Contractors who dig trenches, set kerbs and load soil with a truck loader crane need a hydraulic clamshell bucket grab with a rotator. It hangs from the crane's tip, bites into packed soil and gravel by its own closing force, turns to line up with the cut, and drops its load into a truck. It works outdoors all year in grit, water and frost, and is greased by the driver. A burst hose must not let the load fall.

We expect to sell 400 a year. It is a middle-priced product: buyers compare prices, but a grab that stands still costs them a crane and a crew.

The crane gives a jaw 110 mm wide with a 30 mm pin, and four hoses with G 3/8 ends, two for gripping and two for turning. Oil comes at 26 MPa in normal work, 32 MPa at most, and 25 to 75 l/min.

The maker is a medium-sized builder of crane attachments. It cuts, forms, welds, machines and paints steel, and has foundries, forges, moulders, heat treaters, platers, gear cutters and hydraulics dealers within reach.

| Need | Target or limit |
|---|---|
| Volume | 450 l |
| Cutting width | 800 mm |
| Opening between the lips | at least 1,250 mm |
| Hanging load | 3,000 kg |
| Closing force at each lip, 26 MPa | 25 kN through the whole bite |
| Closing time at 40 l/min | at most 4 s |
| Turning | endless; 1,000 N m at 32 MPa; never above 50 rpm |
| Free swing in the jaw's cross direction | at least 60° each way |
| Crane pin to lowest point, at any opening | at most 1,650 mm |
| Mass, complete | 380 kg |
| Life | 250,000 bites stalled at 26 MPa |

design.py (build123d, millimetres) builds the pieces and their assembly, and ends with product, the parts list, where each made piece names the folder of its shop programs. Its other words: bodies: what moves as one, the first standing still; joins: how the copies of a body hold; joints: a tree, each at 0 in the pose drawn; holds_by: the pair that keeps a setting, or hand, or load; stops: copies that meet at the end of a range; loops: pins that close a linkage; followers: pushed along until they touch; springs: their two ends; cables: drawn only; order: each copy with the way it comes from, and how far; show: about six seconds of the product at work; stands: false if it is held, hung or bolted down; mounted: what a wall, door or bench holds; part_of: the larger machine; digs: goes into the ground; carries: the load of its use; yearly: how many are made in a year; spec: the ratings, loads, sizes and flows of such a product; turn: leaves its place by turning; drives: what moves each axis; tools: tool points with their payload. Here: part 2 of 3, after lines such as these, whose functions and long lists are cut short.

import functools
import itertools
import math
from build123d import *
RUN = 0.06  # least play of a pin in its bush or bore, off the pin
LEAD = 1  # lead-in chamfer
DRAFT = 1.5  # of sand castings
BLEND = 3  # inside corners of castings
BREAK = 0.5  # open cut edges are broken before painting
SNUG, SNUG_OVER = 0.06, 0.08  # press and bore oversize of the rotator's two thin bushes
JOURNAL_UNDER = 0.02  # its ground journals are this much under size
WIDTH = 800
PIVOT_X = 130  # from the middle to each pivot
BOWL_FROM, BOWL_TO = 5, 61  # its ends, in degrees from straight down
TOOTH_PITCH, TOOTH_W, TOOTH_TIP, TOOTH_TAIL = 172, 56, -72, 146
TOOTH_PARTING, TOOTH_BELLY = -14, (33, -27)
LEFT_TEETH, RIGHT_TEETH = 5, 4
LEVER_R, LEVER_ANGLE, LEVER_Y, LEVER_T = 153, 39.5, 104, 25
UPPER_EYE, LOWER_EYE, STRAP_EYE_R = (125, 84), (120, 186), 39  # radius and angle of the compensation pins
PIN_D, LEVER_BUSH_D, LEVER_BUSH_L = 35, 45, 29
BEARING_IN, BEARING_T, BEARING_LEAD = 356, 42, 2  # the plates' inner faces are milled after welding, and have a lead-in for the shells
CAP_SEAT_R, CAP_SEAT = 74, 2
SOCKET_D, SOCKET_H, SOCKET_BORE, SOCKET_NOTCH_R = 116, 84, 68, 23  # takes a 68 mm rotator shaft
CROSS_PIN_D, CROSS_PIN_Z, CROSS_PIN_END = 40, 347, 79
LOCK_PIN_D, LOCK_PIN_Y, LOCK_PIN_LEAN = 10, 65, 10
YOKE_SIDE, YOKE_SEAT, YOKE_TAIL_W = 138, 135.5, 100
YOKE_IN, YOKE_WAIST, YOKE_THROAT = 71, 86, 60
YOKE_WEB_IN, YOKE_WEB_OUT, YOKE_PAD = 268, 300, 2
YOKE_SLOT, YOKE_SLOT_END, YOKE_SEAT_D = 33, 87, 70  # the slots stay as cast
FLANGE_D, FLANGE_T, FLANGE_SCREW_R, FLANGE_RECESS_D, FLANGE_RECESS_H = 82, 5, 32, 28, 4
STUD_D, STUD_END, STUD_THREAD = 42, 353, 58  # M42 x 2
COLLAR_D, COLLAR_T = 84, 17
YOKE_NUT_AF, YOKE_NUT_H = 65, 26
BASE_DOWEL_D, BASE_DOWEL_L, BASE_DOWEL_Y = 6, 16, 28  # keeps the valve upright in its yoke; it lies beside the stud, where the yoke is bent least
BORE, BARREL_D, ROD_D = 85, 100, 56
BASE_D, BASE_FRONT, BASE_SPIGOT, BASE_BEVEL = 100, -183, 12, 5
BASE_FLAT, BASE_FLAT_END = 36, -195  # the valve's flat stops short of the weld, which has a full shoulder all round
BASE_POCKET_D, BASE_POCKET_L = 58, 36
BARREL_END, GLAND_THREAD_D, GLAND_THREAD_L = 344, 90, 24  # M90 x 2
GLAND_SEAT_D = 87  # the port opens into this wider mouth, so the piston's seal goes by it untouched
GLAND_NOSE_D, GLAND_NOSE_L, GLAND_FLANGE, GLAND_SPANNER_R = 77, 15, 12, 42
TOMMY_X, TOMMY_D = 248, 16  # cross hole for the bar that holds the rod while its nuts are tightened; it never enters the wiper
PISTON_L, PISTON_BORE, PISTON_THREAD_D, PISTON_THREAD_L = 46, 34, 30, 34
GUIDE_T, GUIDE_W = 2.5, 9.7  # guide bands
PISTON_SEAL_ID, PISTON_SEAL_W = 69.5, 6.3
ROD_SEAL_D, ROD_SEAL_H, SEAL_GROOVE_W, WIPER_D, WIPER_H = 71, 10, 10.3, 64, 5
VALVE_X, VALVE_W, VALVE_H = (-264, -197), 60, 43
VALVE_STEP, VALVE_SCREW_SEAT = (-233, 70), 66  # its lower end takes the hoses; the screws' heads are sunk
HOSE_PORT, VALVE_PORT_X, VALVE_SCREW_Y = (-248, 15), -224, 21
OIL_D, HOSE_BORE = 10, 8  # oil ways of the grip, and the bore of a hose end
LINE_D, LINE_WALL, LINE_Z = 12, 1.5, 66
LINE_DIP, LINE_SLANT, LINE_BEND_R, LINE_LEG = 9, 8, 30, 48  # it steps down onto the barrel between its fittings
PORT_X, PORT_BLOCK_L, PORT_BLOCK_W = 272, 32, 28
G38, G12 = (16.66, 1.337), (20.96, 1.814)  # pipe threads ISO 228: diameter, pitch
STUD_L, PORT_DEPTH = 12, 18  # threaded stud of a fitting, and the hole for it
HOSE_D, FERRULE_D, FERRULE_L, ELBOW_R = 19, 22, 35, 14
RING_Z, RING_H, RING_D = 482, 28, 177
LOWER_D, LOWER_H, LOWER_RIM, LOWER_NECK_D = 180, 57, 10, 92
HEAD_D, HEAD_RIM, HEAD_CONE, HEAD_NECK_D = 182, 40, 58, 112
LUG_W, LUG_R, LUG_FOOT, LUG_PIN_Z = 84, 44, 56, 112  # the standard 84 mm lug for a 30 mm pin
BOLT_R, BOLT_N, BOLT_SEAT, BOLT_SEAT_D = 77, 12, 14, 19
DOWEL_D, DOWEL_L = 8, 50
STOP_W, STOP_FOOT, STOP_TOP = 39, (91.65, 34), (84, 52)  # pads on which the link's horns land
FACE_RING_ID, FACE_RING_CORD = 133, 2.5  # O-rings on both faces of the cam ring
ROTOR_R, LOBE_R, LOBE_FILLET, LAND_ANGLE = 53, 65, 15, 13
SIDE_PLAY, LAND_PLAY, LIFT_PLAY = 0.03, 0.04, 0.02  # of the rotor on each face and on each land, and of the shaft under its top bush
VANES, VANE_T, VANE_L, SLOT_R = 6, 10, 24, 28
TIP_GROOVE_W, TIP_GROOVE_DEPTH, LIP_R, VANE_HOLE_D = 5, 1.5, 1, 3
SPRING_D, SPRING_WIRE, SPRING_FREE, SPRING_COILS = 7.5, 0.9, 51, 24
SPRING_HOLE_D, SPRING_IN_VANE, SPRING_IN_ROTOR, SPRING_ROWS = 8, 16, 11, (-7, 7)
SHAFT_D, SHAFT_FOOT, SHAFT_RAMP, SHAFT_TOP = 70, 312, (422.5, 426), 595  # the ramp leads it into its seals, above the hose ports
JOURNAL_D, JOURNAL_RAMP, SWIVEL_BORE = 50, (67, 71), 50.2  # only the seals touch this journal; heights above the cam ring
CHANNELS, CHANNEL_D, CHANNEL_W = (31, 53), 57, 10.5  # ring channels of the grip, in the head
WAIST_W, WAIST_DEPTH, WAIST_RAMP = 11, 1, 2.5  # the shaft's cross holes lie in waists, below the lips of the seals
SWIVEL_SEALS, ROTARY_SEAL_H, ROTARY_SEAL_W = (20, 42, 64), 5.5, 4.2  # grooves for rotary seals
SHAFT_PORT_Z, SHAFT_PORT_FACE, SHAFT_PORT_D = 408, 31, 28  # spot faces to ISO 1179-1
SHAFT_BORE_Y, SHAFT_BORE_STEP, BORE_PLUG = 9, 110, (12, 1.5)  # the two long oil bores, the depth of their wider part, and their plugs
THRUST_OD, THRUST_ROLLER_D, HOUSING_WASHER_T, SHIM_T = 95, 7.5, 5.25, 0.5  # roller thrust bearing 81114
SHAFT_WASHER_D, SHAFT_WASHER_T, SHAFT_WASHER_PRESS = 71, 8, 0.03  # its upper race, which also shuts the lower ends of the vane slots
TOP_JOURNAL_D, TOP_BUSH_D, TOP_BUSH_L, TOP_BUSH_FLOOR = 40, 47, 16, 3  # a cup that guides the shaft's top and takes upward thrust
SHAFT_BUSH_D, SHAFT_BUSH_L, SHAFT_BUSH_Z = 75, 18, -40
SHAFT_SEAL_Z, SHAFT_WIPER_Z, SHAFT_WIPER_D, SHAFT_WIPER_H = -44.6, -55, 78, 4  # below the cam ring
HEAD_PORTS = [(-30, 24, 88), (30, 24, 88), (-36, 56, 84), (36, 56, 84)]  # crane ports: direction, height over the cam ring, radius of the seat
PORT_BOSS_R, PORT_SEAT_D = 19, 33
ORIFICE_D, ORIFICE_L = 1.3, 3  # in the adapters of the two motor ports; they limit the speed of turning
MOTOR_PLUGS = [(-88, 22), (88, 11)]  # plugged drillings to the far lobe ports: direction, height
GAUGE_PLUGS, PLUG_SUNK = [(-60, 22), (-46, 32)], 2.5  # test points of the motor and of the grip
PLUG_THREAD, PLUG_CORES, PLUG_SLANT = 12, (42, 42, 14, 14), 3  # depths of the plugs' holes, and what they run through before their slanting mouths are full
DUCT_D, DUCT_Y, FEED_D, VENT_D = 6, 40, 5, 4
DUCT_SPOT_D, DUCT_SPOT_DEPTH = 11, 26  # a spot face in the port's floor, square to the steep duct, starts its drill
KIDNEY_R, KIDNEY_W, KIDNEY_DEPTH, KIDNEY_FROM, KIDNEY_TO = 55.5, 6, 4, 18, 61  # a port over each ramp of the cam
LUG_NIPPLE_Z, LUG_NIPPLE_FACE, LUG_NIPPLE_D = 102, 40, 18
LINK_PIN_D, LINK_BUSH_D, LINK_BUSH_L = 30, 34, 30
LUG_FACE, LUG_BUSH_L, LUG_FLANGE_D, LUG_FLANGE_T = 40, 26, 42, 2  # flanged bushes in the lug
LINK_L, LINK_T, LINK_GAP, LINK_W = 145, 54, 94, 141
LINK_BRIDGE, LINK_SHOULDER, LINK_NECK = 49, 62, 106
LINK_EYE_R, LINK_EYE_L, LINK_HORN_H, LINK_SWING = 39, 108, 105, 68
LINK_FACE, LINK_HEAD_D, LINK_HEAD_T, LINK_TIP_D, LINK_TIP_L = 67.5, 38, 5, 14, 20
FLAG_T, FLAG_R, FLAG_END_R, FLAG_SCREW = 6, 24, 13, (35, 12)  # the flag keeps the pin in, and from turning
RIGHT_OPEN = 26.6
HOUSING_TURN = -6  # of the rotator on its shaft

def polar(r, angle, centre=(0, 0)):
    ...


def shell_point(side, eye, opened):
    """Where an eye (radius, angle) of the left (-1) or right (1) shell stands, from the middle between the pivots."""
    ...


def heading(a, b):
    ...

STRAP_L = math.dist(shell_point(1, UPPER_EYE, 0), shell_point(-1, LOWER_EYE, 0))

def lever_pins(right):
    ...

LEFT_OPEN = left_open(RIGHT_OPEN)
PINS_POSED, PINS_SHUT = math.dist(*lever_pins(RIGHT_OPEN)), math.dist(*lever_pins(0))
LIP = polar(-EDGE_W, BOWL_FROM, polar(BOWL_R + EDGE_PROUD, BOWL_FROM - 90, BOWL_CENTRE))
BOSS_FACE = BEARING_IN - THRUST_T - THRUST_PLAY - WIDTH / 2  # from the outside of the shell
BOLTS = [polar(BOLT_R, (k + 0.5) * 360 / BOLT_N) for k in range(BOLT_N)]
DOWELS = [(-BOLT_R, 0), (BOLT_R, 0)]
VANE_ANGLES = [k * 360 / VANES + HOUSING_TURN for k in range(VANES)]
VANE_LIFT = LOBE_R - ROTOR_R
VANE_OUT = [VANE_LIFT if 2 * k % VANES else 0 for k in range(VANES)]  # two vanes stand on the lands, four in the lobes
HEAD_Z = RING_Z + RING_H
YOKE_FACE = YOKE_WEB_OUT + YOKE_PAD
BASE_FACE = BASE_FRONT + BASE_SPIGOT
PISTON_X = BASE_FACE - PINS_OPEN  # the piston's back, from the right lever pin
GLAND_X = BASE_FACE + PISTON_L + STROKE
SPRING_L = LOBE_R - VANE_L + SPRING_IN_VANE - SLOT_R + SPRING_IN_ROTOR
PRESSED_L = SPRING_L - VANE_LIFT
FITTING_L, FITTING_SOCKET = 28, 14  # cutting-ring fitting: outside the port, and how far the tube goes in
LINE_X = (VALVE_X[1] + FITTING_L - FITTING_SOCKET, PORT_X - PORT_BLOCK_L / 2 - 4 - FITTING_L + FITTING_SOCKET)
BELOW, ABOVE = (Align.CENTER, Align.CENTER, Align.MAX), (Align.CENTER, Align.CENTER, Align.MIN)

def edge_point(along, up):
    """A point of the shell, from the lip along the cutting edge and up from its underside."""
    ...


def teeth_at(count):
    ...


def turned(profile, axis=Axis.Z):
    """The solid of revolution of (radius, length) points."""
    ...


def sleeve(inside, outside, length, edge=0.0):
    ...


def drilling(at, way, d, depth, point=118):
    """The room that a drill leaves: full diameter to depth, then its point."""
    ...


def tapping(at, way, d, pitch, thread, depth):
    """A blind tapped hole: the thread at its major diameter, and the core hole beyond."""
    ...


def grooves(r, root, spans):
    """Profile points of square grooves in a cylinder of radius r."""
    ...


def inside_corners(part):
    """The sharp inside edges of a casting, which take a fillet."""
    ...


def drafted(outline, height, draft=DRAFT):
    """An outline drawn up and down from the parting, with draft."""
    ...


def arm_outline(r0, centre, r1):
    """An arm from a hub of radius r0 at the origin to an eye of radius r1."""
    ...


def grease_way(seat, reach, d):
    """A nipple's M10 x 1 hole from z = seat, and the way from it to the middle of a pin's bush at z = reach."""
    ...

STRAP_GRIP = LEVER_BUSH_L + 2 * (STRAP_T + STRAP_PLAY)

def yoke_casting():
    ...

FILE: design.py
def make_yoke():
    with BuildPart() as yoke:
        add(yoke_casting())
        with Locations(Plane.YZ.offset(YOKE_WEB_IN)):  # the face that the cylinder bears on
            Cylinder(YOKE_SEAT_D / 2, 6, align=BELOW, mode=Mode.SUBTRACT)
        for side in (-1, 1):
            with Locations(Plane((0, side * YOKE_SEAT, 0), x_dir=(1, 0, 0), z_dir=(0, side, 0))):
                Cylinder(FLANGE_D / 2 + 1, 5, align=ABOVE, mode=Mode.SUBTRACT)
                CounterSinkHole(PIN_D / 2, PIN_D / 2 + LEAD, YOKE_SEAT, 90)
                with GridLocations(2 * FLANGE_SCREW_R, 0, 2, 1):
                    Hole(10 / 2, YOKE_SEAT - LEVER_Y)
        with Locations(Plane.YZ.offset(YOKE_FACE)):
            Hole(STUD_D / 2 + 0.25, 50)
            with Locations((BASE_DOWEL_Y, 0)):
                Hole(BASE_DOWEL_D / 2 + 0.1, YOKE_FACE - YOKE_WEB_IN + 1)
    return yoke.part


YOKE_PIN_L = YOKE_SEAT - YOKE_IN - 1.5
YOKE_PIN = [(0, -YOKE_PIN_L), (PIN_D / 2 - 1.5, -YOKE_PIN_L), ((PIN_D - RUN) / 2, 1.5 - YOKE_PIN_L), ((PIN_D - RUN) / 2, 0),
            (FLANGE_D / 2, 0), (FLANGE_D / 2, FLANGE_T - LEAD), (FLANGE_D / 2 - LEAD, FLANGE_T), (0, FLANGE_T)]


def make_yoke_pin():
    with BuildPart() as pin:
        add(turned(YOKE_PIN))
        with Locations((0, 0, FLANGE_T)):
            Cylinder(FLANGE_RECESS_D / 2, FLANGE_RECESS_H, align=BELOW, mode=Mode.SUBTRACT)
            with GridLocations(2 * FLANGE_SCREW_R, 0, 2, 1):
                Hole(11 / 2)
        add(grease_way(FLANGE_T - FLANGE_RECESS_H, LEVER_Y - YOKE_SEAT, PIN_D), mode=Mode.SUBTRACT)
    return pin.part


NUT_TOP, NUT_CORNER = COLLAR_T + YOKE_NUT_H, YOKE_NUT_AF / math.sqrt(3)
YOKE_NUT = [(COLLAR_D / 2 - LEAD, 0), (COLLAR_D / 2, LEAD), (COLLAR_D / 2, COLLAR_T - LEAD), (COLLAR_D / 2 - LEAD, COLLAR_T),
            (NUT_CORNER + 0.5, COLLAR_T), (NUT_CORNER + 0.5, NUT_TOP - 3.5), (YOKE_NUT_AF / 2 - 0.5, NUT_TOP)]


def make_yoke_nut():
    """Its thread runs through hexagon and collar."""
    with BuildPart() as part:
        add(turned([(STUD_D / 2, 0), *YOKE_NUT, (STUD_D / 2, NUT_TOP)]))
        with BuildSketch(Plane.XY.offset(COLLAR_T)):
            Circle(COLLAR_D / 2)
            RegularPolygon(NUT_CORNER, 6, mode=Mode.SUBTRACT)
        extrude(amount=YOKE_NUT_H, mode=Mode.SUBTRACT)
    return part.part


BASE_OUT = [(0, -STUD_END), (STUD_D / 2 - 2, -STUD_END), (STUD_D / 2, 2 - STUD_END), (STUD_D / 2, -YOKE_WEB_IN), (YOKE_SEAT_D / 2 - 1, -YOKE_WEB_IN), (YOKE_SEAT_D / 2 - 1, 5 - YOKE_WEB_IN), (BASE_D / 2, 9 - YOKE_WEB_IN),
            (BASE_D / 2, BASE_FRONT - BASE_BEVEL), (BASE_D / 2 - BASE_BEVEL, BASE_FRONT), (BORE / 2 - 0.1, BASE_FRONT), (BORE / 2 - 0.1, BASE_FACE - LEAD), (BORE / 2 - 0.1 - LEAD, BASE_FACE)]
BASE_IN = [(BASE_POCKET_D / 2, BASE_FACE), (BASE_POCKET_D / 2, BASE_FACE - BASE_POCKET_L), (0, BASE_FACE - BASE_POCKET_L)]
PORT_RING_ID, PORT_RING_CORD, PORT_RING_SEAT = 13, 2.5, 1.9  # O-ring under the valve
BASE_DUCT_D = 12
BASE_DOWEL_HOLE = ((-YOKE_WEB_IN, -BASE_DOWEL_Y, 0), (1, 0, 0), BASE_DOWEL_D, BASE_DOWEL_L / 2 + 1)


def make_cylinder_base():
    with BuildPart() as base:
        add(turned(BASE_OUT + BASE_IN, Axis.X))
        with Locations((BASE_FLAT_END, 0, BASE_FLAT)):
            Box(100, BASE_D, BASE_D, align=(Align.MAX, Align.CENTER, Align.MIN), mode=Mode.SUBTRACT)
        add(drilling((BASE_FACE, 0, 0), (-1, 0, 0), BASE_DUCT_D, BASE_FACE - VALVE_PORT_X + 6), mode=Mode.SUBTRACT)
        add(drilling((VALVE_PORT_X, 0, BASE_FLAT), (0, 0, -1), OIL_D, BASE_FLAT), mode=Mode.SUBTRACT)
        with Locations((VALVE_PORT_X, 0, BASE_FLAT)):
            Cylinder(PORT_RING_ID / 2 + PORT_RING_CORD, PORT_RING_SEAT, align=BELOW, mode=Mode.SUBTRACT)
        for side in (-1, 1):
            add(tapping((VALVE_PORT_X, side * VALVE_SCREW_Y, BASE_FLAT), (0, 0, -1), 8, 1.25, 17, 20), mode=Mode.SUBTRACT)
        add(drilling(*BASE_DOWEL_HOLE), mode=Mode.SUBTRACT)
    return base.part


THREAD_START = BARREL_END - GLAND_THREAD_L
BARREL_IN = [(GLAND_THREAD_D / 2, BARREL_END), (GLAND_THREAD_D / 2, THREAD_START), (GLAND_THREAD_D / 2 + 0.25, THREAD_START), (GLAND_THREAD_D / 2 + 0.25, THREAD_START - 4),
             (GLAND_THREAD_D / 2 - 1, THREAD_START - 4), (GLAND_SEAT_D / 2, THREAD_START - 7), (GLAND_SEAT_D / 2, PORT_X - 8), (BORE / 2, PORT_X - 13), (BORE / 2, BASE_FRONT)]
LINE_BORE = LINE_D - 2 * LINE_WALL


def make_barrel():
    with BuildPart() as barrel:
        add(turned([(BARREL_D / 2 - BASE_BEVEL, BASE_FRONT), (BARREL_D / 2, BASE_FRONT + BASE_BEVEL), (BARREL_D / 2, BARREL_END)] + BARREL_IN, Axis.X))
        with Locations((PORT_X, 0, 0)):
            Cylinder(LINE_BORE / 2, BARREL_D, align=ABOVE, mode=Mode.SUBTRACT)
    return barrel.part


PORT_BLOCK_X = (PORT_X - PORT_BLOCK_L / 2 - 4, PORT_X + PORT_BLOCK_L / 2 - 4)


def make_port_block():
    with BuildPart() as block:
        with BuildSketch(Plane.YZ.offset(PORT_BLOCK_X[0])) as outline:
            with Locations((0, BASE_FLAT)):
                Rectangle(PORT_BLOCK_W, VALVE_H, align=(Align.CENTER, Align.MIN))
            fillet(outline.vertices().group_by(Axis.Y)[-1], 4)
            Circle(BARREL_D / 2, mode=Mode.SUBTRACT)
        extrude(amount=PORT_BLOCK_L)
        add(tapping((PORT_BLOCK_X[0], 0, LINE_Z), (1, 0, 0), *G38, STUD_L + 2, PORT_DEPTH + 3), mode=Mode.SUBTRACT)
        add(drilling((PORT_X, 0, BARREL_D / 2), (0, 0, 1), LINE_BORE, LINE_Z - BARREL_D / 2), mode=Mode.SUBTRACT)
    return block.part


LINE_STEP = LINE_DIP / math.tan(math.radians(LINE_SLANT))
LINE_PATH = [(LINE_X[0], LINE_Z), (LINE_X[0] + LINE_LEG, LINE_Z), (LINE_X[0] + LINE_LEG + LINE_STEP, LINE_Z - LINE_DIP),
             (LINE_X[1] - LINE_LEG - LINE_STEP, LINE_Z - LINE_DIP), (LINE_X[1] - LINE_LEG, LINE_Z), (LINE_X[1], LINE_Z)]


def make_oil_line():
    with BuildPart() as line:
        with BuildLine(Plane.XZ) as path:
            FilletPolyline(*LINE_PATH, radius=LINE_BEND_R)
        with BuildSketch(Plane.YZ.offset(LINE_X[0]) * Pos(0, LINE_Z)):
            Circle(LINE_D / 2)
            Circle(LINE_BORE / 2, mode=Mode.SUBTRACT)
        sweep(path=path.wires()[0])
    return line.part


ROD_SHOULDER = PISTON_X + PISTON_L
ROD = [(0, PISTON_X - PISTON_THREAD_L), (PISTON_THREAD_D / 2 - 2, PISTON_X - PISTON_THREAD_L), (PISTON_THREAD_D / 2, PISTON_X - PISTON_THREAD_L + 2), (PISTON_THREAD_D / 2, PISTON_X + 6),
       (PISTON_BORE / 2 - 0.03, PISTON_X + 12), (PISTON_BORE / 2 - 0.03, ROD_SHOULDER), (ROD_D / 2 - 2, ROD_SHOULDER), (ROD_D / 2 - 0.025, ROD_SHOULDER + 6),
       (ROD_D / 2 - 0.025, YOKE_WEB_IN - LEAD), (ROD_D / 2 - LEAD, YOKE_WEB_IN), (STUD_D / 2, YOKE_WEB_IN), (STUD_D / 2, STUD_END - 2), (STUD_D / 2 - 2, STUD_END), (0, STUD_END)]
ROD_RING_ID, ROD_RING_CORD = 30, 2.5  # O-ring inside the piston
ROD_GROOVE = (PISTON_X + 24, PISTON_X + 27.4)


def make_rod():
    with BuildPart() as rod:
        add(turned(ROD, Axis.X))
        add(turned(grooves(ROD_D, ROD_RING_ID / 2, [ROD_GROOVE]), Axis.X), mode=Mode.SUBTRACT)
        with Locations((TOMMY_X, 0)):
            Hole(TOMMY_D / 2)
    return rod.part


PISTON_D = BORE - 0.6
PISTON_GUIDES = [(z, z + GUIDE_W + 0.2) for z in (4.5, PISTON_L - 4.5 - GUIDE_W - 0.2)]
PISTON_GROOVE = ((PISTON_L - PISTON_SEAL_W) / 2 - 0.1, (PISTON_L + PISTON_SEAL_W) / 2 + 0.1)


def make_piston():
    with BuildPart() as piston:
        add(sleeve(PISTON_BORE, PISTON_D, PISTON_L, LEAD))
        for span in PISTON_GUIDES:
            add(turned(grooves(BORE, BORE / 2 - GUIDE_T, [span])), mode=Mode.SUBTRACT)
        add(turned(grooves(BORE, PISTON_SEAL_ID / 2, [PISTON_GROOVE])), mode=Mode.SUBTRACT)
    return piston.part


GLAND_END = BARREL_END + GLAND_FLANGE
GLAND_OUT = [(GLAND_NOSE_D / 2 - LEAD, GLAND_X), (GLAND_NOSE_D / 2, GLAND_X + LEAD), (GLAND_NOSE_D / 2, GLAND_X + GLAND_NOSE_L), (GLAND_SEAT_D / 2 - 1.05, GLAND_X + GLAND_NOSE_L), (GLAND_SEAT_D / 2 - 0.05, GLAND_X + GLAND_NOSE_L + 3),
             (GLAND_SEAT_D / 2 - 0.05, THREAD_START + 1), (GLAND_THREAD_D / 2, THREAD_START + 2.5), (GLAND_THREAD_D / 2, BARREL_END),
             (BARREL_D / 2, BARREL_END), (BARREL_D / 2, GLAND_END - 2), (BARREL_D / 2 - 2, GLAND_END)]
GLAND_BORE = ROD_D + 0.5
GLAND_RING_ID, GLAND_RING_CORD, BACKUP_T = 82, 3, 1.4
GLAND_RING_X = GLAND_X + 32
GLAND_GUIDES = [(x, x + GUIDE_W + 0.2) for x in (GLAND_X + 8, GLAND_X + 42)]
ROD_SEAL_X, WIPER_X = GLAND_X + 59, GLAND_END - 8
# grooves: diameter, from, to
GLAND_OUTER_GROOVES = [(GLAND_RING_ID + 0.2, GLAND_RING_X, GLAND_RING_X + 4 + BACKUP_T), (GLAND_THREAD_D - 3, BARREL_END - 4, BARREL_END)]
GLAND_INNER_GROOVES = [*[(ROD_D + 2 * GUIDE_T, *span) for span in GLAND_GUIDES], (ROD_SEAL_D, ROD_SEAL_X, ROD_SEAL_X + SEAL_GROOVE_W), (WIPER_D, WIPER_X, WIPER_X + WIPER_H)]


def make_gland():
    with BuildPart() as gland:
        add(turned(GLAND_OUT + [(GLAND_BORE / 2, GLAND_END), (GLAND_BORE / 2, GLAND_X + LEAD), (GLAND_BORE / 2 + LEAD, GLAND_X)], Axis.X))
        for d, *span in GLAND_OUTER_GROOVES:
            add(turned(grooves(BARREL_D / 2 - 1, d / 2, [span]), Axis.X), mode=Mode.SUBTRACT)
        for d, *span in GLAND_INNER_GROOVES:
            add(turned(grooves(0, d / 2, [span]), Axis.X), mode=Mode.SUBTRACT)
        for side in (-1, 1):  # for a pin spanner
            add(drilling((GLAND_END, side * GLAND_SPANNER_R, 0), (-1, 0, 0), 6, 7), mode=Mode.SUBTRACT)
    return gland.part


# ================================================================ rotator
FACE_GROOVE = (FACE_RING_ID / 2, FACE_RING_ID / 2 + 3.4, 1.9)  # inner radius, outer radius, depth
# The shim under the bearing is chosen to give the side play. Load and oil thrust, 63 kN at most, take 0.02 of it.
BEARING_POCKET = SHAFT_WASHER_T + THRUST_ROLLER_D + HOUSING_WASHER_T + SHIM_T - SIDE_PLAY
LOWER_OUT = [(LOWER_NECK_D / 2, -LOWER_H), (LOWER_D / 2, -LOWER_RIM), (LOWER_D / 2, -LEAD), (LOWER_D / 2 - LEAD, 0)]
LOWER_IN = [(THRUST_OD / 2 + 0.4, 0), (THRUST_OD / 2 + 0.1, -0.3), (THRUST_OD / 2 + 0.1, -BEARING_POCKET), (SHAFT_BUSH_D / 2 + 0.5, -BEARING_POCKET), (SHAFT_BUSH_D / 2, -BEARING_POCKET - 0.5),
            (SHAFT_BUSH_D / 2, SHAFT_BUSH_Z), (SHAFT_D / 2 + 0.12, SHAFT_BUSH_Z), (SHAFT_D / 2 + 0.12, -LOWER_H)]
# grooves: diameter, from, to
LOWER_GROOVES = [(SHAFT_D + 2 * ROTARY_SEAL_H, SHAFT_SEAL_Z - ROTARY_SEAL_W / 2, SHAFT_SEAL_Z + ROTARY_SEAL_W / 2), (SHAFT_WIPER_D, SHAFT_WIPER_Z, SHAFT_WIPER_Z + SHAFT_WIPER_H)]
HEAD_GROOVES = [(d, z - width / 2, z + width / 2) for d, width, heights in ((JOURNAL_D + 2 * ROTARY_SEAL_H, ROTARY_SEAL_W, SWIVEL_SEALS), (CHANNEL_D, CHANNEL_W, CHANNELS)) for z in heights]
DOWEL_DEPTH = (DOWEL_L - RING_H) / 2 + 1


def face_groove():
    inner, outer, depth = FACE_GROOVE
    return turned([(inner, -depth), (outer, -depth), (outer, depth), (inner, depth)])


def make_lower_housing():
    with BuildPart() as housing:
        add(turned(LOWER_OUT + LOWER_IN))
        for d, *span in LOWER_GROOVES:
            add(turned(grooves(0, d / 2, [span])), mode=Mode.SUBTRACT)
        add(face_groove(), mode=Mode.SUBTRACT)
        with Locations(*BOLTS):
            Hole(11 / 2)
            with Locations((0, 0, -BOLT_SEAT)):
                Cylinder(BOLT_SEAT_D / 2, LOWER_H, align=BELOW, mode=Mode.SUBTRACT)
        for x, y in DOWELS:
            add(drilling((x, y, 0), (0, 0, -1), DOWEL_D, DOWEL_DEPTH), mode=Mode.SUBTRACT)
    return housing.part


def make_shaft_bush():
    return sleeve(SHAFT_D + SNUG_OVER, SHAFT_BUSH_D + SNUG, SHAFT_BUSH_L, 0.5)


# z = 0 is its mouth. The shim behind it is chosen to give the lift play, so that the floor meets the shaft before the rotor meets the head.
TOP_BUSH_DEPTH, TOP_BUSH_R, TOP_BUSH_BORE = TOP_BUSH_L - TOP_BUSH_FLOOR + LIFT_PLAY, (TOP_BUSH_D + SNUG) / 2, (TOP_JOURNAL_D + SNUG_OVER) / 2
TOP_BUSH_OUT = [(TOP_BUSH_R, 0), (TOP_BUSH_R, TOP_BUSH_L - LEAD), (TOP_BUSH_R - LEAD, TOP_BUSH_L)]
TOP_BUSH_IN = [(TOP_BUSH_BORE + 0.5, 0), (TOP_BUSH_BORE, 0.5), (TOP_BUSH_BORE, TOP_BUSH_DEPTH), (DUCT_D / 2, TOP_BUSH_DEPTH), (DUCT_D / 2, TOP_BUSH_L)]


def make_top_bush():
    return turned(TOP_BUSH_OUT + TOP_BUSH_IN[::-1])


def make_shaft_washer():
    """Its edges stay sharp, for they seal."""
    return sleeve(SHAFT_WASHER_D, THRUST_OD - 0.2, SHAFT_WASHER_T)


def cam_outline(stock=0):
    """Two lobes, with a land between them that seals on the rotor."""
    land = ROTOR_R + LAND_PLAY
    ramp_end = polar(LOBE_R, LAND_ANGLE + math.degrees(math.acos(land / LOBE_R)))
    with BuildSketch() as cam:
        with BuildLine():
            seal = ThreePointArc(polar(land, -LAND_ANGLE), (land - stock, 0), polar(land, LAND_ANGLE))
            Line(seal @ 1, ramp_end)
            Line(seal @ 0, (ramp_end[0], -ramp_end[1]))
            mirror(about=Plane.YZ)
            for side in (-1, 1):
                ThreePointArc((ramp_end[0], side * ramp_end[1]), (0, side * LOBE_R), (-ramp_end[0], side * ramp_end[1]))
        make_face()
        fillet(cam.vertices().filter_by(lambda v: abs(v.Y) > 20), LOBE_FILLET)
    return cam.sketch


def make_cam_ring():
    with BuildPart() as ring:
        Cylinder(RING_D / 2, RING_H, align=ABOVE)
        chamfer(ring.edges().filter_by(GeomType.CIRCLE), LEAD)
        extrude(cam_outline(), amount=RING_H, both=True, mode=Mode.SUBTRACT)
        with Locations(*BOLTS):
            Hole(11 / 2)
        with Locations(*DOWELS):
            Hole((DOWEL_D + 0.03) / 2)
    return ring.part


@functools.cache
def head_casting():
    """z = 0 lies on the cam ring."""
    with BuildPart() as lug:
        with BuildSketch(Plane.YZ):
            with BuildLine():
                crown = CenterArc((0, LUG_PIN_Z), LUG_R, 10, 160)
                Polyline(crown @ 1, (-LUG_FOOT, HEAD_RIM), (LUG_FOOT, HEAD_RIM), crown @ 0)
            make_face()
        extrude(amount=LUG_W, both=True)
        with BuildSketch(Plane.XY.offset(HEAD_RIM)):
            Rectangle(LUG_W + 4, 200)
        extrude(amount=LUG_PIN_Z + LUG_R, taper=DRAFT, mode=Mode.INTERSECT)
        fillet([e for e in lug.edges() if abs(e.center().X) > 30 and e.center().Z > HEAD_RIM + 1], 5)
    with BuildPart() as stops:
        with BuildSketch(Plane.YZ):
            Polygon((-STOP_FOOT[0], STOP_FOOT[1]), STOP_FOOT, STOP_TOP, (-STOP_TOP[0], STOP_TOP[1]), align=None)
        extrude(amount=STOP_W, both=True)
        with BuildSketch(Plane.XY.offset(STOP_FOOT[1])):
            Rectangle(STOP_W, 2 * HEAD_D)
        extrude(amount=STOP_TOP[1] - STOP_FOOT[1], taper=15, mode=Mode.INTERSECT)
        Cone(HEAD_D / 2 + 0.3, HEAD_D / 2 - 1.2, 1.5 * HEAD_RIM, align=ABOVE, mode=Mode.INTERSECT)
    with BuildPart() as head:
        with BuildSketch(Plane.XZ) as section:
            Polygon((0, 0), (HEAD_D / 2 + 0.5, 0), (HEAD_D / 2 - 0.5, HEAD_RIM), (HEAD_NECK_D / 2 - 8, HEAD_CONE + 4), (0, HEAD_CONE + 4), align=None)
            fillet(section.vertices().filter_by(lambda v: v.Y == HEAD_RIM), 6)
        revolve(axis=Axis.Z)
        add(lug.part)
        for angle, z, seat in HEAD_PORTS[2:]:
            with BuildSketch(Plane((*polar(seat + 2.2, angle), z), x_dir=(*polar(1, angle + 90), 0), z_dir=(*polar(1, angle), 0)) * Rot(-DRAFT, 0, 0)):
                with BuildLine():
                    top = CenterArc((0, 0), PORT_BOSS_R, 5, 170)
                    Polyline(top @ 1, (-PORT_BOSS_R - 2, -22), (PORT_BOSS_R + 2, -22), top @ 0)
                make_face()
            extrude(amount=seat - 35, dir=(*polar(-1, angle), 0))
        fillet(inside_corners(head.part), BLEND)
        add(stops.part)
    return head.part


HEAD_BORE_DEPTH = SHAFT_TOP - HEAD_Z + TOP_BUSH_FLOOR + SHIM_T
TOP_BUSH_Z = HEAD_BORE_DEPTH - SHIM_T - TOP_BUSH_L
KIDNEYS = [start + half for half in (0, 180) for start in (KIDNEY_FROM, -KIDNEY_TO)]


def spot(r, angle, z):
    return Vector(*polar(r, angle), z)


def duct(mouth, end, d, beyond=0):
    """Mouth, direction, diameter and depth of a straight drilling."""
    return mouth, (end - mouth).normalized(), d, round((end - mouth).length) + beyond


def between(a, b, share):
    return a + (b - a) * share


def motor_line(side, plug, port):
    """From a crane port across the near lobe port, then from a plug past the shaft to the one opposite: the two ducts, and where they pass over those ports."""
    mouth, far = spot(HEAD_D / 2, *plug), spot(KIDNEY_R, -side * (179 - KIDNEY_FROM), plug[1])
    corner = between(mouth, far, (side * DUCT_Y - mouth.Y) / (far.Y - mouth.Y))
    angle, z, seat = port
    start = Vector((seat - DUCT_Y * abs(polar(1, angle)[1])) / polar(1, angle)[0], side * DUCT_Y, z)
    near = between(start, corner, (start.X - math.sqrt(KIDNEY_R**2 - DUCT_Y**2)) / (start.X - corner.X))
    return [duct(start, corner, DUCT_D, 1), duct(mouth, far, DUCT_D, 2)], [near, far]


MOTOR_LINES = [motor_line(*line) for line in zip((-1, 1), MOTOR_PLUGS, HEAD_PORTS)]
FEEDS = [feed for _, feeds in MOTOR_LINES for feed in feeds]
# the lower channel's duct starts high in its port, so that it spares the thread
GRIP_DUCTS = [duct(spot(seat, angle, z + lift), spot(CHANNEL_D / 2, angle, channel - drop), OIL_D, 2) for (angle, z, seat), channel, (lift, drop) in zip(HEAD_PORTS[2:], CHANNELS, ((3, 0.8), (0, 0)))]
DUCT_SPOT = (*GRIP_DUCTS[0][:2], DUCT_SPOT_D, DUCT_SPOT_DEPTH)
PORT_DUCTS = [ducts[0] for ducts, _ in MOTOR_LINES] + GRIP_DUCTS
GAUGE_POINTS = [mouth + way * depth * 0.55 for mouth, way, _, depth in PORT_DUCTS[::2]]

PLUG_DUCTS = [ducts[1] for ducts, _ in MOTOR_LINES] + [duct(spot(HEAD_D / 2, *plug), point, VENT_D) for plug, point in zip(GAUGE_PLUGS, GAUGE_POINTS)]
PLUG_HOLES = [(mouth - way * PLUG_SLANT, way, 10, 1, PLUG_THREAD + PLUG_SLANT, core + PLUG_SLANT) for (mouth, way, _, _), core in zip(PLUG_DUCTS, PLUG_CORES)]


def make_rotator_head():
    inward = lambda angle: (*polar(-1, angle), 0)
    with BuildPart() as head:
        add(head_casting())
        chamfer(head.edges().group_by(Axis.Z)[0], BREAK)
        add(turned([(0, 0), (SWIVEL_BORE / 2 + 0.5, 0), (SWIVEL_BORE / 2, 0.5), (SWIVEL_BORE / 2, TOP_BUSH_Z),
                    (TOP_BUSH_D / 2, TOP_BUSH_Z), (TOP_BUSH_D / 2, HEAD_BORE_DEPTH), (0, HEAD_BORE_DEPTH)]), mode=Mode.SUBTRACT)
        for d, *span in HEAD_GROOVES:
            add(turned(grooves(0, d / 2, [span])), mode=Mode.SUBTRACT)
        add(face_groove(), mode=Mode.SUBTRACT)
        with BuildSketch():
            for start in KIDNEYS:
                SlotArc(Edge.make_circle(KIDNEY_R, start_angle=start, end_angle=start + KIDNEY_TO - KIDNEY_FROM), KIDNEY_W)
        extrude(amount=KIDNEY_DEPTH, dir=(0, 0, 1), mode=Mode.SUBTRACT)
        for x, y in BOLTS:
            add(tapping((x, y, 0), (0, 0, 1), 10, 1.5, 21, 25), mode=Mode.SUBTRACT)
        for x, y in DOWELS:
            add(drilling((x, y, 0), (0, 0, 1), DOWEL_D + 0.03, DOWEL_DEPTH), mode=Mode.SUBTRACT)
        for angle, z, seat in HEAD_PORTS:
            add(drilling((*polar(seat + 10, angle), z), inward(angle), PORT_SEAT_D, 10, 180), mode=Mode.SUBTRACT)
            add(tapping((*polar(seat, angle), z), inward(angle), *G12, STUD_L + 3, PORT_DEPTH + 2), mode=Mode.SUBTRACT)
        for hole in PLUG_HOLES:
            add(tapping(*hole), mode=Mode.SUBTRACT)
        add(drilling(*DUCT_SPOT, 180), mode=Mode.SUBTRACT)
        for hole in PORT_DUCTS + PLUG_DUCTS:
            add(drilling(*hole), mode=Mode.SUBTRACT)
        for x, y, z in FEEDS:
            add(drilling((x, y, 0), (0, 0, 1), FEED_D, round(z)), mode=Mode.SUBTRACT)
        # grease comes down to the top bush from between the lug's bushes, and what weeps past the top seal leaves there
        add(drilling((0, 0, HEAD_BORE_DEPTH), (0, 0, 1), VENT_D, LUG_PIN_Z - HEAD_BORE_DEPTH - 10), mode=Mode.SUBTRACT)
        with Locations(Plane.YZ * Pos(0, LUG_PIN_Z)):
            Cylinder(LINK_BUSH_D / 2, 2 * LUG_W, mode=Mode.SUBTRACT)
        for side in (-1, 1):
            with Locations(Plane((side * LUG_FACE, 0, LUG_PIN_Z), z_dir=(side, 0, 0))):
                Cylinder(LUG_FLANGE_D / 2 + 1, 5, align=ABOVE, mode=Mode.SUBTRACT)
                CounterSinkHole(LINK_BUSH_D / 2 - 1, LINK_BUSH_D / 2 + LEAD, 5, 90)
        add(drilling((0, -LUG_FOOT, LUG_NIPPLE_Z), (0, 1, 0), LUG_NIPPLE_D, LUG_FOOT - LUG_NIPPLE_FACE, 180), mode=Mode.SUBTRACT)
        add(tapping((0, -LUG_NIPPLE_FACE, LUG_NIPPLE_Z), (0, 1, 0), 10, 1, 8, 12), mode=Mode.SUBTRACT)
        add(drilling((0, -LUG_NIPPLE_FACE, LUG_NIPPLE_Z), (0, 1, 0), DUCT_D, LUG_NIPPLE_FACE - 6), mode=Mode.SUBTRACT)
    return head.part


ROTOR_Z = (RING_Z + SIDE_PLAY, HEAD_Z - SIDE_PLAY)
SHANK_R, SHAFT_R, JOURNAL_R, TOP_JOURNAL_R = SOCKET_BORE / 2 - 0.05, *((d - JOURNAL_UNDER) / 2 for d in (SHAFT_D, JOURNAL_D, TOP_JOURNAL_D))
WASHER_SEAT_R, WASHER_SEAT_Z = (SHAFT_WASHER_D + SHAFT_WASHER_PRESS) / 2, ROTOR_Z[0] - SHAFT_WASHER_T
SHANK = [(SHANK_R - 3, SHAFT_FOOT), (SHANK_R, SHAFT_FOOT + 3), (SHANK_R, SHAFT_RAMP[0])]
# from the seal ramp to the top, all is ground
SHAFT_LOWER = [(SHAFT_R, SHAFT_RAMP[1]), (SHAFT_R, WASHER_SEAT_Z), (WASHER_SEAT_R, WASHER_SEAT_Z + 1.5), (WASHER_SEAT_R, ROTOR_Z[0]), (ROTOR_R, ROTOR_Z[0])]
SHAFT_UPPER = [(ROTOR_R, ROTOR_Z[1]), (JOURNAL_R, ROTOR_Z[1]), (JOURNAL_R, HEAD_Z + JOURNAL_RAMP[0]), (JOURNAL_R - 1.5, HEAD_Z + JOURNAL_RAMP[1]),
               (TOP_JOURNAL_R, HEAD_Z + JOURNAL_RAMP[1]), (TOP_JOURNAL_R, SHAFT_TOP - LEAD), (TOP_JOURNAL_R - LEAD, SHAFT_TOP)]
SHAFT_WAYS = [(side, HEAD_Z + z) for side, z in zip((-1, 1), CHANNELS)]  # side, and the ring channel that feeds it
WAISTS = [[(JOURNAL_R + WAIST_DEPTH * k, z + end * (WAIST_W / 2 + WAIST_RAMP * (k + 1))) for end, k in ((1, 0.5), (1, -1), (-1, -1), (-1, 0.5))] for _, z in SHAFT_WAYS]
BORE_PLUG_THREAD = 12
SLOT_W = VANE_T + RUN


def make_rotator_shaft():
    with BuildPart() as shaft:
        add(turned([(0, SHAFT_FOOT), *SHANK, *SHAFT_LOWER, *SHAFT_UPPER, (0, SHAFT_TOP)]))
        for waist in WAISTS:
            add(turned(waist), mode=Mode.SUBTRACT)
        for angle in VANE_ANGLES:
            floor = Plane((*polar(SLOT_R, angle), RING_Z + RING_H / 2), x_dir=(0, 0, 1), z_dir=(*polar(1, angle), 0))
            with BuildSketch(floor):
                SlotCenterToCenter(RING_H, SLOT_W)
            extrude(amount=ROTOR_R, mode=Mode.SUBTRACT)
            with Locations(*[floor * Pos(row, 0) for row in SPRING_ROWS]):
                Hole(SPRING_HOLE_D / 2, SPRING_IN_ROTOR)
        with Locations(Plane.XZ * Pos(0, CROSS_PIN_Z)):
            Cylinder(CROSS_PIN_D / 2, SHAFT_D, mode=Mode.SUBTRACT)
        for side, channel in SHAFT_WAYS:
            way = (0, -side, 0)
            add(drilling((0, side * SHAFT_D / 2, SHAFT_PORT_Z), way, SHAFT_PORT_D, SHAFT_D / 2 - SHAFT_PORT_FACE, 180), mode=Mode.SUBTRACT)
            add(tapping((0, side * SHAFT_PORT_FACE, SHAFT_PORT_Z), way, *G38, STUD_L + 2, PORT_DEPTH), mode=Mode.SUBTRACT)
            add(drilling((0, side * SHAFT_BORE_Y, SHAFT_TOP), (0, 0, -1), OIL_D, SHAFT_TOP - SHAFT_PORT_Z + 4), mode=Mode.SUBTRACT)
            add(tapping((0, side * SHAFT_BORE_Y, SHAFT_TOP), (0, 0, -1), *BORE_PLUG, BORE_PLUG_THREAD, SHAFT_BORE_STEP), mode=Mode.SUBTRACT)
            add(drilling((0, side * JOURNAL_D / 2, channel), way, OIL_D, JOURNAL_D / 2 - SHAFT_BORE_Y - 1), mode=Mode.SUBTRACT)
    return shaft.part


VANE_H = RING_H - 2 * SIDE_PLAY


def vane_outline(stock=0):
    """The tip has the radius of the lobes."""
    with BuildSketch() as outline:
        Rectangle(2 * VANE_L, VANE_T + 2 * stock, align=(Align.MIN, Align.CENTER))
        with Locations((VANE_L - LOBE_R, 0)):
            Circle(LOBE_R + stock, mode=Mode.INTERSECT)
        fillet(outline.vertices().filter_by(lambda v: v.X > 0 and abs(v.Y) > 1), LIP_R + 3 * stock)
    return outline.sketch


def make_vane():
    with BuildPart() as vane:
        extrude(vane_outline(), amount=VANE_H / 2, both=True)
        with Locations((VANE_L, 0)):
            Box(2 * TIP_GROOVE_DEPTH, TIP_GROOVE_W, RING_H, mode=Mode.SUBTRACT)
        with Locations(*[Plane.ZY * Pos(row, 0) for row in SPRING_ROWS]):
            Hole(SPRING_HOLE_D / 2, SPRING_IN_VANE)
            Hole(VANE_HOLE_D / 2, VANE_L)
    return vane.part


def make_vane_spring():
    return sleeve(SPRING_D - 2 * SPRING_WIRE, SPRING_D, SPRING_L)


def make_pressed_spring():
    """The same spring, under a vane that stands on a land."""
    return sleeve(SPRING_D - 2 * SPRING_WIRE, SPRING_D, PRESSED_L)


@functools.cache
def link_casting():
    """x along the lower pin, y up the link, z along the crane's pin."""
    with BuildSketch() as plan:
        half = [(LINK_W / 2, -40), (LINK_W / 2, LINK_SHOULDER + 4), (LINK_EYE_R - 1, LINK_NECK), (LINK_EYE_R - 3, LINK_L)]
        Polygon(*half, *[(-x, y) for x, y in half[::-1]], align=None)
        fillet(plan.vertices().filter_by(lambda v: 0 < v.Y < LINK_L), 18)
        with Locations((0, LINK_BRIDGE)):
            RectangleRounded(LINK_GAP, 200, 8, align=(Align.CENTER, Align.MAX), mode=Mode.SUBTRACT)
    with BuildPart() as fork:
        add(drafted(plan.sketch, LINK_T / 2 + 2))
        with BuildSketch(Plane.YZ):
            with Locations((-LINK_T / 2, 0)):
                SlotOverall(300, LINK_T, align=(Align.MIN, Align.CENTER))
        extrude(amount=LINK_W, both=True, mode=Mode.INTERSECT)
        fillet([e for e in fork.edges() if abs(e.center().Z) > 5 and e.center().Y < LINK_L - 1 and (abs(e.center().Z) > LINK_T / 2 - 0.01 and not (abs(e.center().Y) < 0.01) or e.center().Y < -1)], 5)
    with BuildPart() as horn:
        with BuildSketch(Plane.XZ) as front:
            Polygon((-30, 20), (30, 20), (12, LINK_HORN_H), (-12, LINK_HORN_H), align=None)
        extrude(amount=-LINK_L)
        with BuildSketch(Plane.YZ):
            Polygon((LINK_BRIDGE + 5, 20), (LINK_NECK - 4, 20), (LINK_BRIDGE + 24, LINK_HORN_H), (LINK_BRIDGE + 7, LINK_HORN_H), align=None)
        extrude(amount=LINK_W, both=True, mode=Mode.INTERSECT)
        fillet(horn.edges().filter_by(lambda e: e.center().Z > 21), 7)
        mirror(about=Plane.XY)
    with BuildPart() as link:
        with Locations((0, LINK_L)):
            add(turned([(0, -LINK_EYE_L / 2), (LINK_EYE_R - 1, -LINK_EYE_L / 2), (LINK_EYE_R + 0.5, 0), (LINK_EYE_R - 1, LINK_EYE_L / 2), (0, LINK_EYE_L / 2)]))
        fillet([e for f in link.faces().filter_by(Plane.XY) for e in f.edges()], 5)
        add(fork.part)
        add(horn.part)
        fillet(inside_corners(link.part), BLEND)
    return link.part


def make_link():
    with BuildPart() as link:
        add(link_casting())
        with Locations((0, LINK_L)):  # for the crane's 30 mm pin, in two bushes
            Cylinder(LINK_BUSH_D / 2, LINK_EYE_L, mode=Mode.SUBTRACT)
        chamfer(link.edges(Select.LAST).filter_by(GeomType.CIRCLE), BREAK)
        with Locations(Plane.YZ):
            Cylinder(LINK_PIN_D / 2, LINK_W + 2, mode=Mode.SUBTRACT)
        with Locations(Plane.YZ.offset(LINK_FACE)):
            Box(200, 80, 10, align=ABOVE, mode=Mode.SUBTRACT)
            CounterSinkHole(LINK_PIN_D / 2, LINK_PIN_D / 2 + LEAD, 10, 90)
            with Locations(FLAG_SCREW):
                Hole(10 / 2, LINK_FACE - LINK_GAP / 2 + 2)
    return link.part


LINK_TIP, LINK_COLLAR = -LINK_W / 2 - LINK_TIP_L, LINK_FACE + FLAG_T
LINK_PIN = [(0, LINK_TIP), (LINK_TIP_D / 2, LINK_TIP), ((LINK_PIN_D - RUN) / 2, LINK_TIP + LINK_TIP_L - 4), ((LINK_PIN_D - RUN) / 2, LINK_COLLAR), (LINK_HEAD_D / 2, LINK_COLLAR),
            (LINK_HEAD_D / 2, LINK_COLLAR + LINK_HEAD_T - LEAD), (LINK_HEAD_D / 2 - LEAD, LINK_COLLAR + LINK_HEAD_T), (0, LINK_COLLAR + LINK_HEAD_T)]


def make_link_pin():
    return turned(LINK_PIN, Axis.X)


def make_pin_flag():
    with BuildPart() as flag:
        with BuildSketch():
            add(arm_outline(FLAG_R, FLAG_SCREW, FLAG_END_R))
            Circle(LINK_PIN_D / 2 + 0.15, mode=Mode.SUBTRACT)
            with Locations(FLAG_SCREW):
                Circle(11 / 2, mode=Mode.SUBTRACT)
        extrude(amount=FLAG_T, dir=(0, 0, 1))
    return flag.part


# ================================================================ bought parts
CAP_HEADS = {8: (13, 6), 10: (16, 8), 14: (21, 12), 16: (24, 14)}  # ISO 4762: head, key
LOCK_NUT, WASHER_T = (14.8, 4.3), 3  # ISO 7040 M16: thread and insert; ISO 7089


def hexagon(af, height, edge=0.0):
    with BuildPart() as part:
        with BuildSketch():
            RegularPolygon(af / 2, 6, major_radius=False)
        extrude(amount=height)
        if edge:
            add(turned([(0, 0), (af / 2, 0), (af * 0.6, 2 * edge), (af * 0.6, height - 2 * edge), (af / 2, height), (0, height)]), mode=Mode.INTERSECT)
    return part.part


def cap_screw(d, length):
    head, key = CAP_HEADS[d]
    with BuildPart() as screw:
        add(turned([(0, -length), (d / 2 - 0.6, -length), (d / 2, 0.6 - length), (d / 2, 0), (head / 2, 0), (head / 2, 0.9 * d), (head / 2 - 0.1 * d, d), (0, d)]))
        with Locations((0, 0, 0.45 * d)):
            add(hexagon(key, d), mode=Mode.SUBTRACT)
    return screw.part


def make_tooth_bolt():
    with BuildPart() as bolt:
        add(turned([(0, -55), (7, -55), (8, -54), (8, -8.8), (16.8, 0), (0, 0)]))
        with Locations((0, 0, -5)):
            add(hexagon(10, 6), mode=Mode.SUBTRACT)
    return bolt.part


def nut(d, af, height, insert=0.0):
    with BuildPart() as part:
        add(hexagon(af, height, 0.03 * af))
        if insert:
            with Locations((0, 0, height)):
                Cone(0.47 * af, 0.4 * af, insert, align=ABOVE)
        Hole(d / 2)
    return part.part


def o_ring(inside, cord):
    with BuildPart() as ring:
        Torus((inside + cord) / 2, cord / 2)
    return ring.part


def u_cup(inside, outside, height):
    """The heel stands on z = 0; the lips open upward, and are drawn free."""
    shape = [(0.5, 0.55), (0.3, 1), (0.1, 1), (-0.07, 0.82), (0.05, 0.4), (0.02, 0.06), (0.07, 0), (0.93, 0), (0.98, 0.06), (0.95, 0.4), (1.07, 0.82), (0.9, 1), (0.7, 1)]
    return turned([(inside / 2 + a * (outside - inside) / 2, b * height) for a, b in shape])


def crowned_seal(seat, running, width):
    """Drawn free: its crown stands out past the face that it runs on by a tenth of its height."""
    crown, edge = running / 2 + (running - seat) / 20, running / 2 - math.copysign(0.2, running - seat)
    return turned([(seat / 2, 0), (edge, 0), (crown, 0.3 * width), (crown, 0.7 * width), (edge, width), (seat / 2, width)])


def wiper(shaft, outside, height):
    """Its lip looks toward +z, and is drawn free."""
    return turned([(shaft / 2 + 1, 0), (outside / 2, 0), (outside / 2, height), (shaft / 2 - 0.5, height), (shaft / 2 - 0.5, height - 1.5)])


def split_ring(inside, outside, length, gap=2):
    with BuildPart() as ring:
        add(sleeve(inside, outside, length))
        Box(outside, gap, 2 * length, align=(Align.MIN, Align.CENTER, Align.CENTER), mode=Mode.SUBTRACT)
    return ring.part


def make_grease_nipple():
    with BuildPart() as nipple:
        add(turned([(1.25, -5.5), (4.4, -5.5), (5, -4.9), (5, 0), (3, 0), (3, 3), (2.45, 4.4), (2.45, 5.8), (3.25, 6.8), (3.25, 7.9), (1.6, 10.5), (0, 10.5), (0, 3), (1.25, 3)]))
        add(hexagon(11, 3))
    return nipple.part


def screw_plug(d, length, key):
    with BuildPart() as plug:
        add(turned([(0, -length), (d / 2 - 0.6, -length), (d / 2, 0.6 - length), (d / 2, 0), (0, 0)]))
        with Locations((0, 0, -length / 2)):
            add(hexagon(key, length / 2), mode=Mode.SUBTRACT)
    return plug.part


def dowel_pin(d, length):
    edge = d / 10
    return turned([(0, 0), (d / 2 - edge, 0), (d / 2, edge), (d / 2, length - edge), (d / 2 - edge, length), (0, length)])


THRUST_ROLLERS = 24


def make_thrust_rollers():
    with BuildPart() as rollers:
        add(sleeve(SHAFT_D + 0.2, THRUST_OD - 0.4, 0.6 * THRUST_ROLLER_D).moved(Pos(0, 0, 0.2 * THRUST_ROLLER_D)))
        with Locations((0, 0, THRUST_ROLLER_D / 2)):
            with PolarLocations((SHAFT_D + THRUST_OD) / 4 + 0.5, THRUST_ROLLERS):
                Cylinder(THRUST_ROLLER_D / 2, THRUST_ROLLER_D, rotation=(0, 90, 0))
    return rollers.part


ADAPTER_HEX, HOSE_NUT_H, HOSE_NUT_Z = 8, 16, 10


def make_hose_adapter():
    with BuildPart() as adapter:
        add(hexagon(22, ADAPTER_HEX, 0.5))
        with Locations((0, 0, -STUD_L)):
            Cylinder(G38[0] / 2, 2 * STUD_L + ADAPTER_HEX, align=ABOVE)
        Hole(OIL_D / 2)
    return adapter.part


def make_crane_adapter():
    with BuildPart() as adapter:
        add(hexagon(27, 14, 0.6))
        Cylinder(G12[0] / 2, STUD_L, align=BELOW)
        Cylinder(8, 26, align=ABOVE)
        with Locations((0, 0, 23)):
            add(hexagon(22, HOSE_NUT_H, 0.6))
        with Locations((0, 0, 23 + HOSE_NUT_H)):
            CounterBoreHole(OIL_D / 2, G38[0] / 2, 10)
    return adapter.part


def make_restrictor_adapter():
    with BuildPart() as adapter:
        add(make_crane_adapter())
        with Locations((0, 0, -STUD_L)):
            add(sleeve(ORIFICE_D, G12[0], ORIFICE_L))
    return adapter.part


def hose_nut():
    with BuildPart() as part:
        add(hexagon(22, HOSE_NUT_H, 0.6))
        Cylinder(G38[0] / 2, STUD_L + ADAPTER_HEX - HOSE_NUT_Z, align=ABOVE, mode=Mode.SUBTRACT)
        Hole(HOSE_BORE / 2)
    return part.part


def ferrule():
    return turned([(HOSE_BORE / 2, 0), (8, 0), (8, 3), (FERRULE_D / 2, 4), (FERRULE_D / 2, FERRULE_L), (HOSE_D / 2, FERRULE_L), (HOSE_D / 2, FERRULE_L - 2), (HOSE_BORE / 2, FERRULE_L - 2)])


HOSE_STEM, ELBOW_RUN = 2, 24


def make_straight_end():
    with BuildPart() as end:
        add(hose_nut())
        with Locations((0, 0, HOSE_NUT_H)):
            add(sleeve(HOSE_BORE, 13, HOSE_STEM))
        with Locations((0, 0, HOSE_NUT_H + HOSE_STEM)):
            add(ferrule())
    return end.part


ELBOW_Z = HOSE_NUT_H + HOSE_STEM + ELBOW_R


def make_elbow_end():
    with BuildPart() as end:
        with BuildLine(Plane.XZ) as path:
            FilletPolyline((0, HOSE_NUT_H), (0, ELBOW_Z), (ELBOW_RUN, ELBOW_Z), radius=ELBOW_R)
        with BuildSketch(Plane.XY.offset(HOSE_NUT_H)):
            Circle(6.5)
            Circle(HOSE_BORE / 2, mode=Mode.SUBTRACT)
        sweep(path=path.wires()[0])
        add(hose_nut())
        with Locations(Plane.YZ.offset(ELBOW_RUN) * Pos(0, ELBOW_Z)):
            add(ferrule())
    return end.part


def make_line_fitting():
    """ISO 8434-1, 12 L: body and nut are both 22 across flats."""
    with BuildPart() as fitting:
        add(turned([(0, -STUD_L), (G38[0] / 2, -STUD_L), (G38[0] / 2, 0), (10.9, 0), (10.9, 3), (9, 3), (9, FITTING_L), (0, FITTING_L)]))
        for z, height in ((3, 7), (13, FITTING_L - 13)):
            with Locations((0, 0, z)):
                add(hexagon(22, height, 0.6))
        with Locations((0, 0, FITTING_L)):
            CounterBoreHole(LINE_BORE / 2, LINE_D / 2, FITTING_SOCKET)
    return fitting.part


def make_check_valve():
    (x, y), (step, top) = HOSE_PORT, VALVE_STEP
    low, high = BASE_FLAT + 9, top - STUD_L - 4
    ways = [((x, -y, top), (x, -y, low)), ((x, -y, low), (VALVE_PORT_X, 0, low)), ((VALVE_PORT_X, 0, BASE_FLAT), (VALVE_PORT_X, 0, low)), ((x, y, high), (VALVE_X[1] - STUD_L - 4, 0, LINE_Z))]
    with BuildPart() as valve:
        with Locations((VALVE_X[0], 0, BASE_FLAT)):
            Box(VALVE_X[1] - VALVE_X[0], VALVE_W, VALVE_H, align=(Align.MIN, Align.CENTER, Align.MIN))
        chamfer(valve.edges().filter_by(Axis.Z), 1.5)
        with Locations((step, 0, top)):
            Box(VALVE_W, VALVE_W, VALVE_H, align=(Align.MAX, Align.CENTER, Align.MIN), mode=Mode.SUBTRACT)
        with Locations(Plane.XZ.offset(VALVE_W / 2) * Pos(x + 4, BASE_FLAT + 17)):  # cap of the poppet
            add(hexagon(27, 8, 0.6))
        with Locations(*[(VALVE_PORT_X, side * VALVE_SCREW_Y, BASE_FLAT + VALVE_H) for side in (-1, 1)]):
            CounterBoreHole(9 / 2, 14 / 2, BASE_FLAT + VALVE_H - VALVE_SCREW_SEAT)
        for side in (-1, 1):
            add(tapping((x, side * y, top), (0, 0, -1), *G38, STUD_L + 1, STUD_L + 4), mode=Mode.SUBTRACT)
        add(tapping((VALVE_X[1], 0, LINE_Z), (-1, 0, 0), *G38, STUD_L + 1, STUD_L + 4), mode=Mode.SUBTRACT)
        for k, (start, end) in enumerate(ways):
            add(drilling(*duct(Vector(start), Vector(end), OIL_D + k % 2 / 2)), mode=Mode.SUBTRACT)
    return valve.part


def make_lug_bush():
    bore, seat, foot = LINK_PIN_D / 2, LINK_BUSH_D / 2, LUG_FLANGE_T - LUG_BUSH_L
    return turned([(bore, foot), (seat - 0.4, foot), (seat, foot + 1.2), (seat, 0), (LUG_FLANGE_D / 2, 0), (LUG_FLANGE_D / 2, LUG_FLANGE_T), (bore + 1, LUG_FLANGE_T), (bore, LUG_FLANGE_T - 1)])


def make_flag_screw():
    with BuildPart() as screw:
        add(hexagon(16, 6.4, 0.5))
        add(turned([(0, -20), (4.4, -20), (5, -19.4), (5, 0), (0, 0)]))
    return screw.part


LOCK_PIN_L, LOCK_HEAD, BAIL_WIRE = 56, (12, 14), 2.5


def make_lock_pin():
    r, head, tall = LOCK_PIN_D / 2, LOCK_HEAD[0] / 2, LOCK_HEAD[1]
    with BuildPart() as pin:
        add(turned([(0, -LOCK_PIN_L), (r / 2, -LOCK_PIN_L), (r, 6 - LOCK_PIN_L), (r, 0), (head, 0), (head, tall - 2), (head - 2, tall), (0, tall)]))
        with Locations(Plane.YZ * Pos(0, tall / 2)):
            Cylinder(BAIL_WIRE / 2 + 0.15, 4 * head, mode=Mode.SUBTRACT)
    return pin.part


def make_lock_bail():
    """Two legs of spring wire that reach round the end of the cross pin, from the lock pin's head to its tip."""
    side, drop = LOCK_HEAD[0] / 2 + BAIL_WIRE / 2 + 0.1, LOCK_HEAD[1] / 2 + LOCK_PIN_L - 8
    with BuildPart() as bail:
        for x in (-side, side):
            with BuildLine(Plane.YZ.offset(x)) as path:
                FilletPolyline((-2, 0), (28, 0), (28, -drop), (0, -drop), radius=20)
            with BuildSketch(Plane.XZ.offset(2) * Pos(x, 0)):
                Circle(BAIL_WIRE / 2)
            sweep(path=path.wires()[0])
        with Locations(Plane.YZ):
            with Locations((0, 0), (LOCK_PIN_D / 2 + BAIL_WIRE / 2, -drop + 0.01)):
                Cylinder(BAIL_WIRE / 2 - 0.1, 2 * side)
    return bail.part


# ================================================================ places
def tip_drop(opened):
    x, y = edge_point(TOOTH_TIP + 1, TOOTH_PARTING - 3)
    return -polar(math.hypot(x, y), heading((0, 0), (x, y)) + opened)[1]


PIVOT_Z = max(tip_drop(LEFT_OPEN), tip_drop(RIGHT_OPEN))
CARRIER = Pos(0, 0, PIVOT_Z)
FRONT, BACK, FLIP, ALONG_X = Rot(90, 0, 0), Rot(0, 0, 180) * Rot(90, 0, 0), Rot(180, 0, 0), Rot(0, 90, 0)
SHELLS = [CARRIER * turn * Pos(PIVOT_X, 0) * Rot(0, 0, opened) for turn, opened in ((BACK, LEFT_OPEN), (FRONT, RIGHT_OPEN))]
LEFT, RIGHT = SHELLS
EDGES = [shell * Pos(*LIP) * Rot(0, 0, BOWL_FROM) * Rot(-90, 0, 0) for shell in SHELLS]
TEETH = [edge * Pos(0, y) for edge, count in zip(EDGES, (LEFT_TEETH, RIGHT_TEETH)) for y in teeth_at(count)]
BOSSES = [shell * turn * Pos(0, 0, WIDTH / 2 + BOSS_FACE) for shell in SHELLS for turn in (Pos(), FLIP)]
CAPS = [CARRIER * Pos(x, 0) * face * Pos(0, 0, BEARING_IN + BEARING_T - CAP_SEAT) for x in (-PIVOT_X, PIVOT_X) for face in (FRONT, BACK)]
LEFT_PIN, RIGHT_PIN = lever_pins(RIGHT_OPEN)
BARREL = CARRIER * Pos(LEFT_PIN[0], 0, LEFT_PIN[1]) * Rot(0, -heading(LEFT_PIN, RIGHT_PIN), 0)
ROD_END = BARREL * Pos(PINS_POSED, 0)
YOKES = [BARREL * Rot(0, 0, 180), ROD_END]
FLANGES = [yoke * face * Pos(0, 0, YOKE_SEAT) for yoke in YOKES for face in (FRONT, BACK)]
STRAP_ENDS = [shell_point(-1, LOWER_EYE, LEFT_OPEN), shell_point(1, UPPER_EYE, RIGHT_OPEN)]
STRAPS = CARRIER * FRONT * Pos(*STRAP_ENDS[0], LEVER_Y) * Rot(0, 0, heading(*STRAP_ENDS))
STRAP_PINS = [STRAPS * Pos(x, 0, STRAP_GRIP / 2) for x in (0, STRAP_L)]
LOWER, HEAD = (CARRIER * Pos(0, 0, z) * Rot(0, 0, HOUSING_TURN) for z in (RING_Z, HEAD_Z))
LINK = HEAD * Pos(0, 0, LUG_PIN_Z) * Rot(90 - LINK_SWING, 0, 0)
VANE_PLACES = [CARRIER * Pos(0, 0, RING_Z + RING_H / 2) * Rot(0, 0, angle) for angle in VANE_ANGLES]
SPRING_SEATS = [(k, place * Pos(SLOT_R - SPRING_IN_ROTOR, 0, row) * ALONG_X) for k, place in enumerate(VANE_PLACES) for row in SPRING_ROWS]
LONG_SEATS, SHORT_SEATS = ([(k, seat) for k, seat in SPRING_SEATS if VANE_OUT[k] == out] for out in (VANE_LIFT, 0))
SHAFT_PORTS = [CARRIER * Pos(0, 0, SHAFT_PORT_Z) * face * Pos(0, 0, SHAFT_PORT_FACE) for face in (FRONT * Rot(0, 0, 180), BACK)]
VALVE_PORTS = [BARREL * Pos(HOSE_PORT[0], side * HOSE_PORT[1], VALVE_STEP[1]) for side in (-1, 1)]
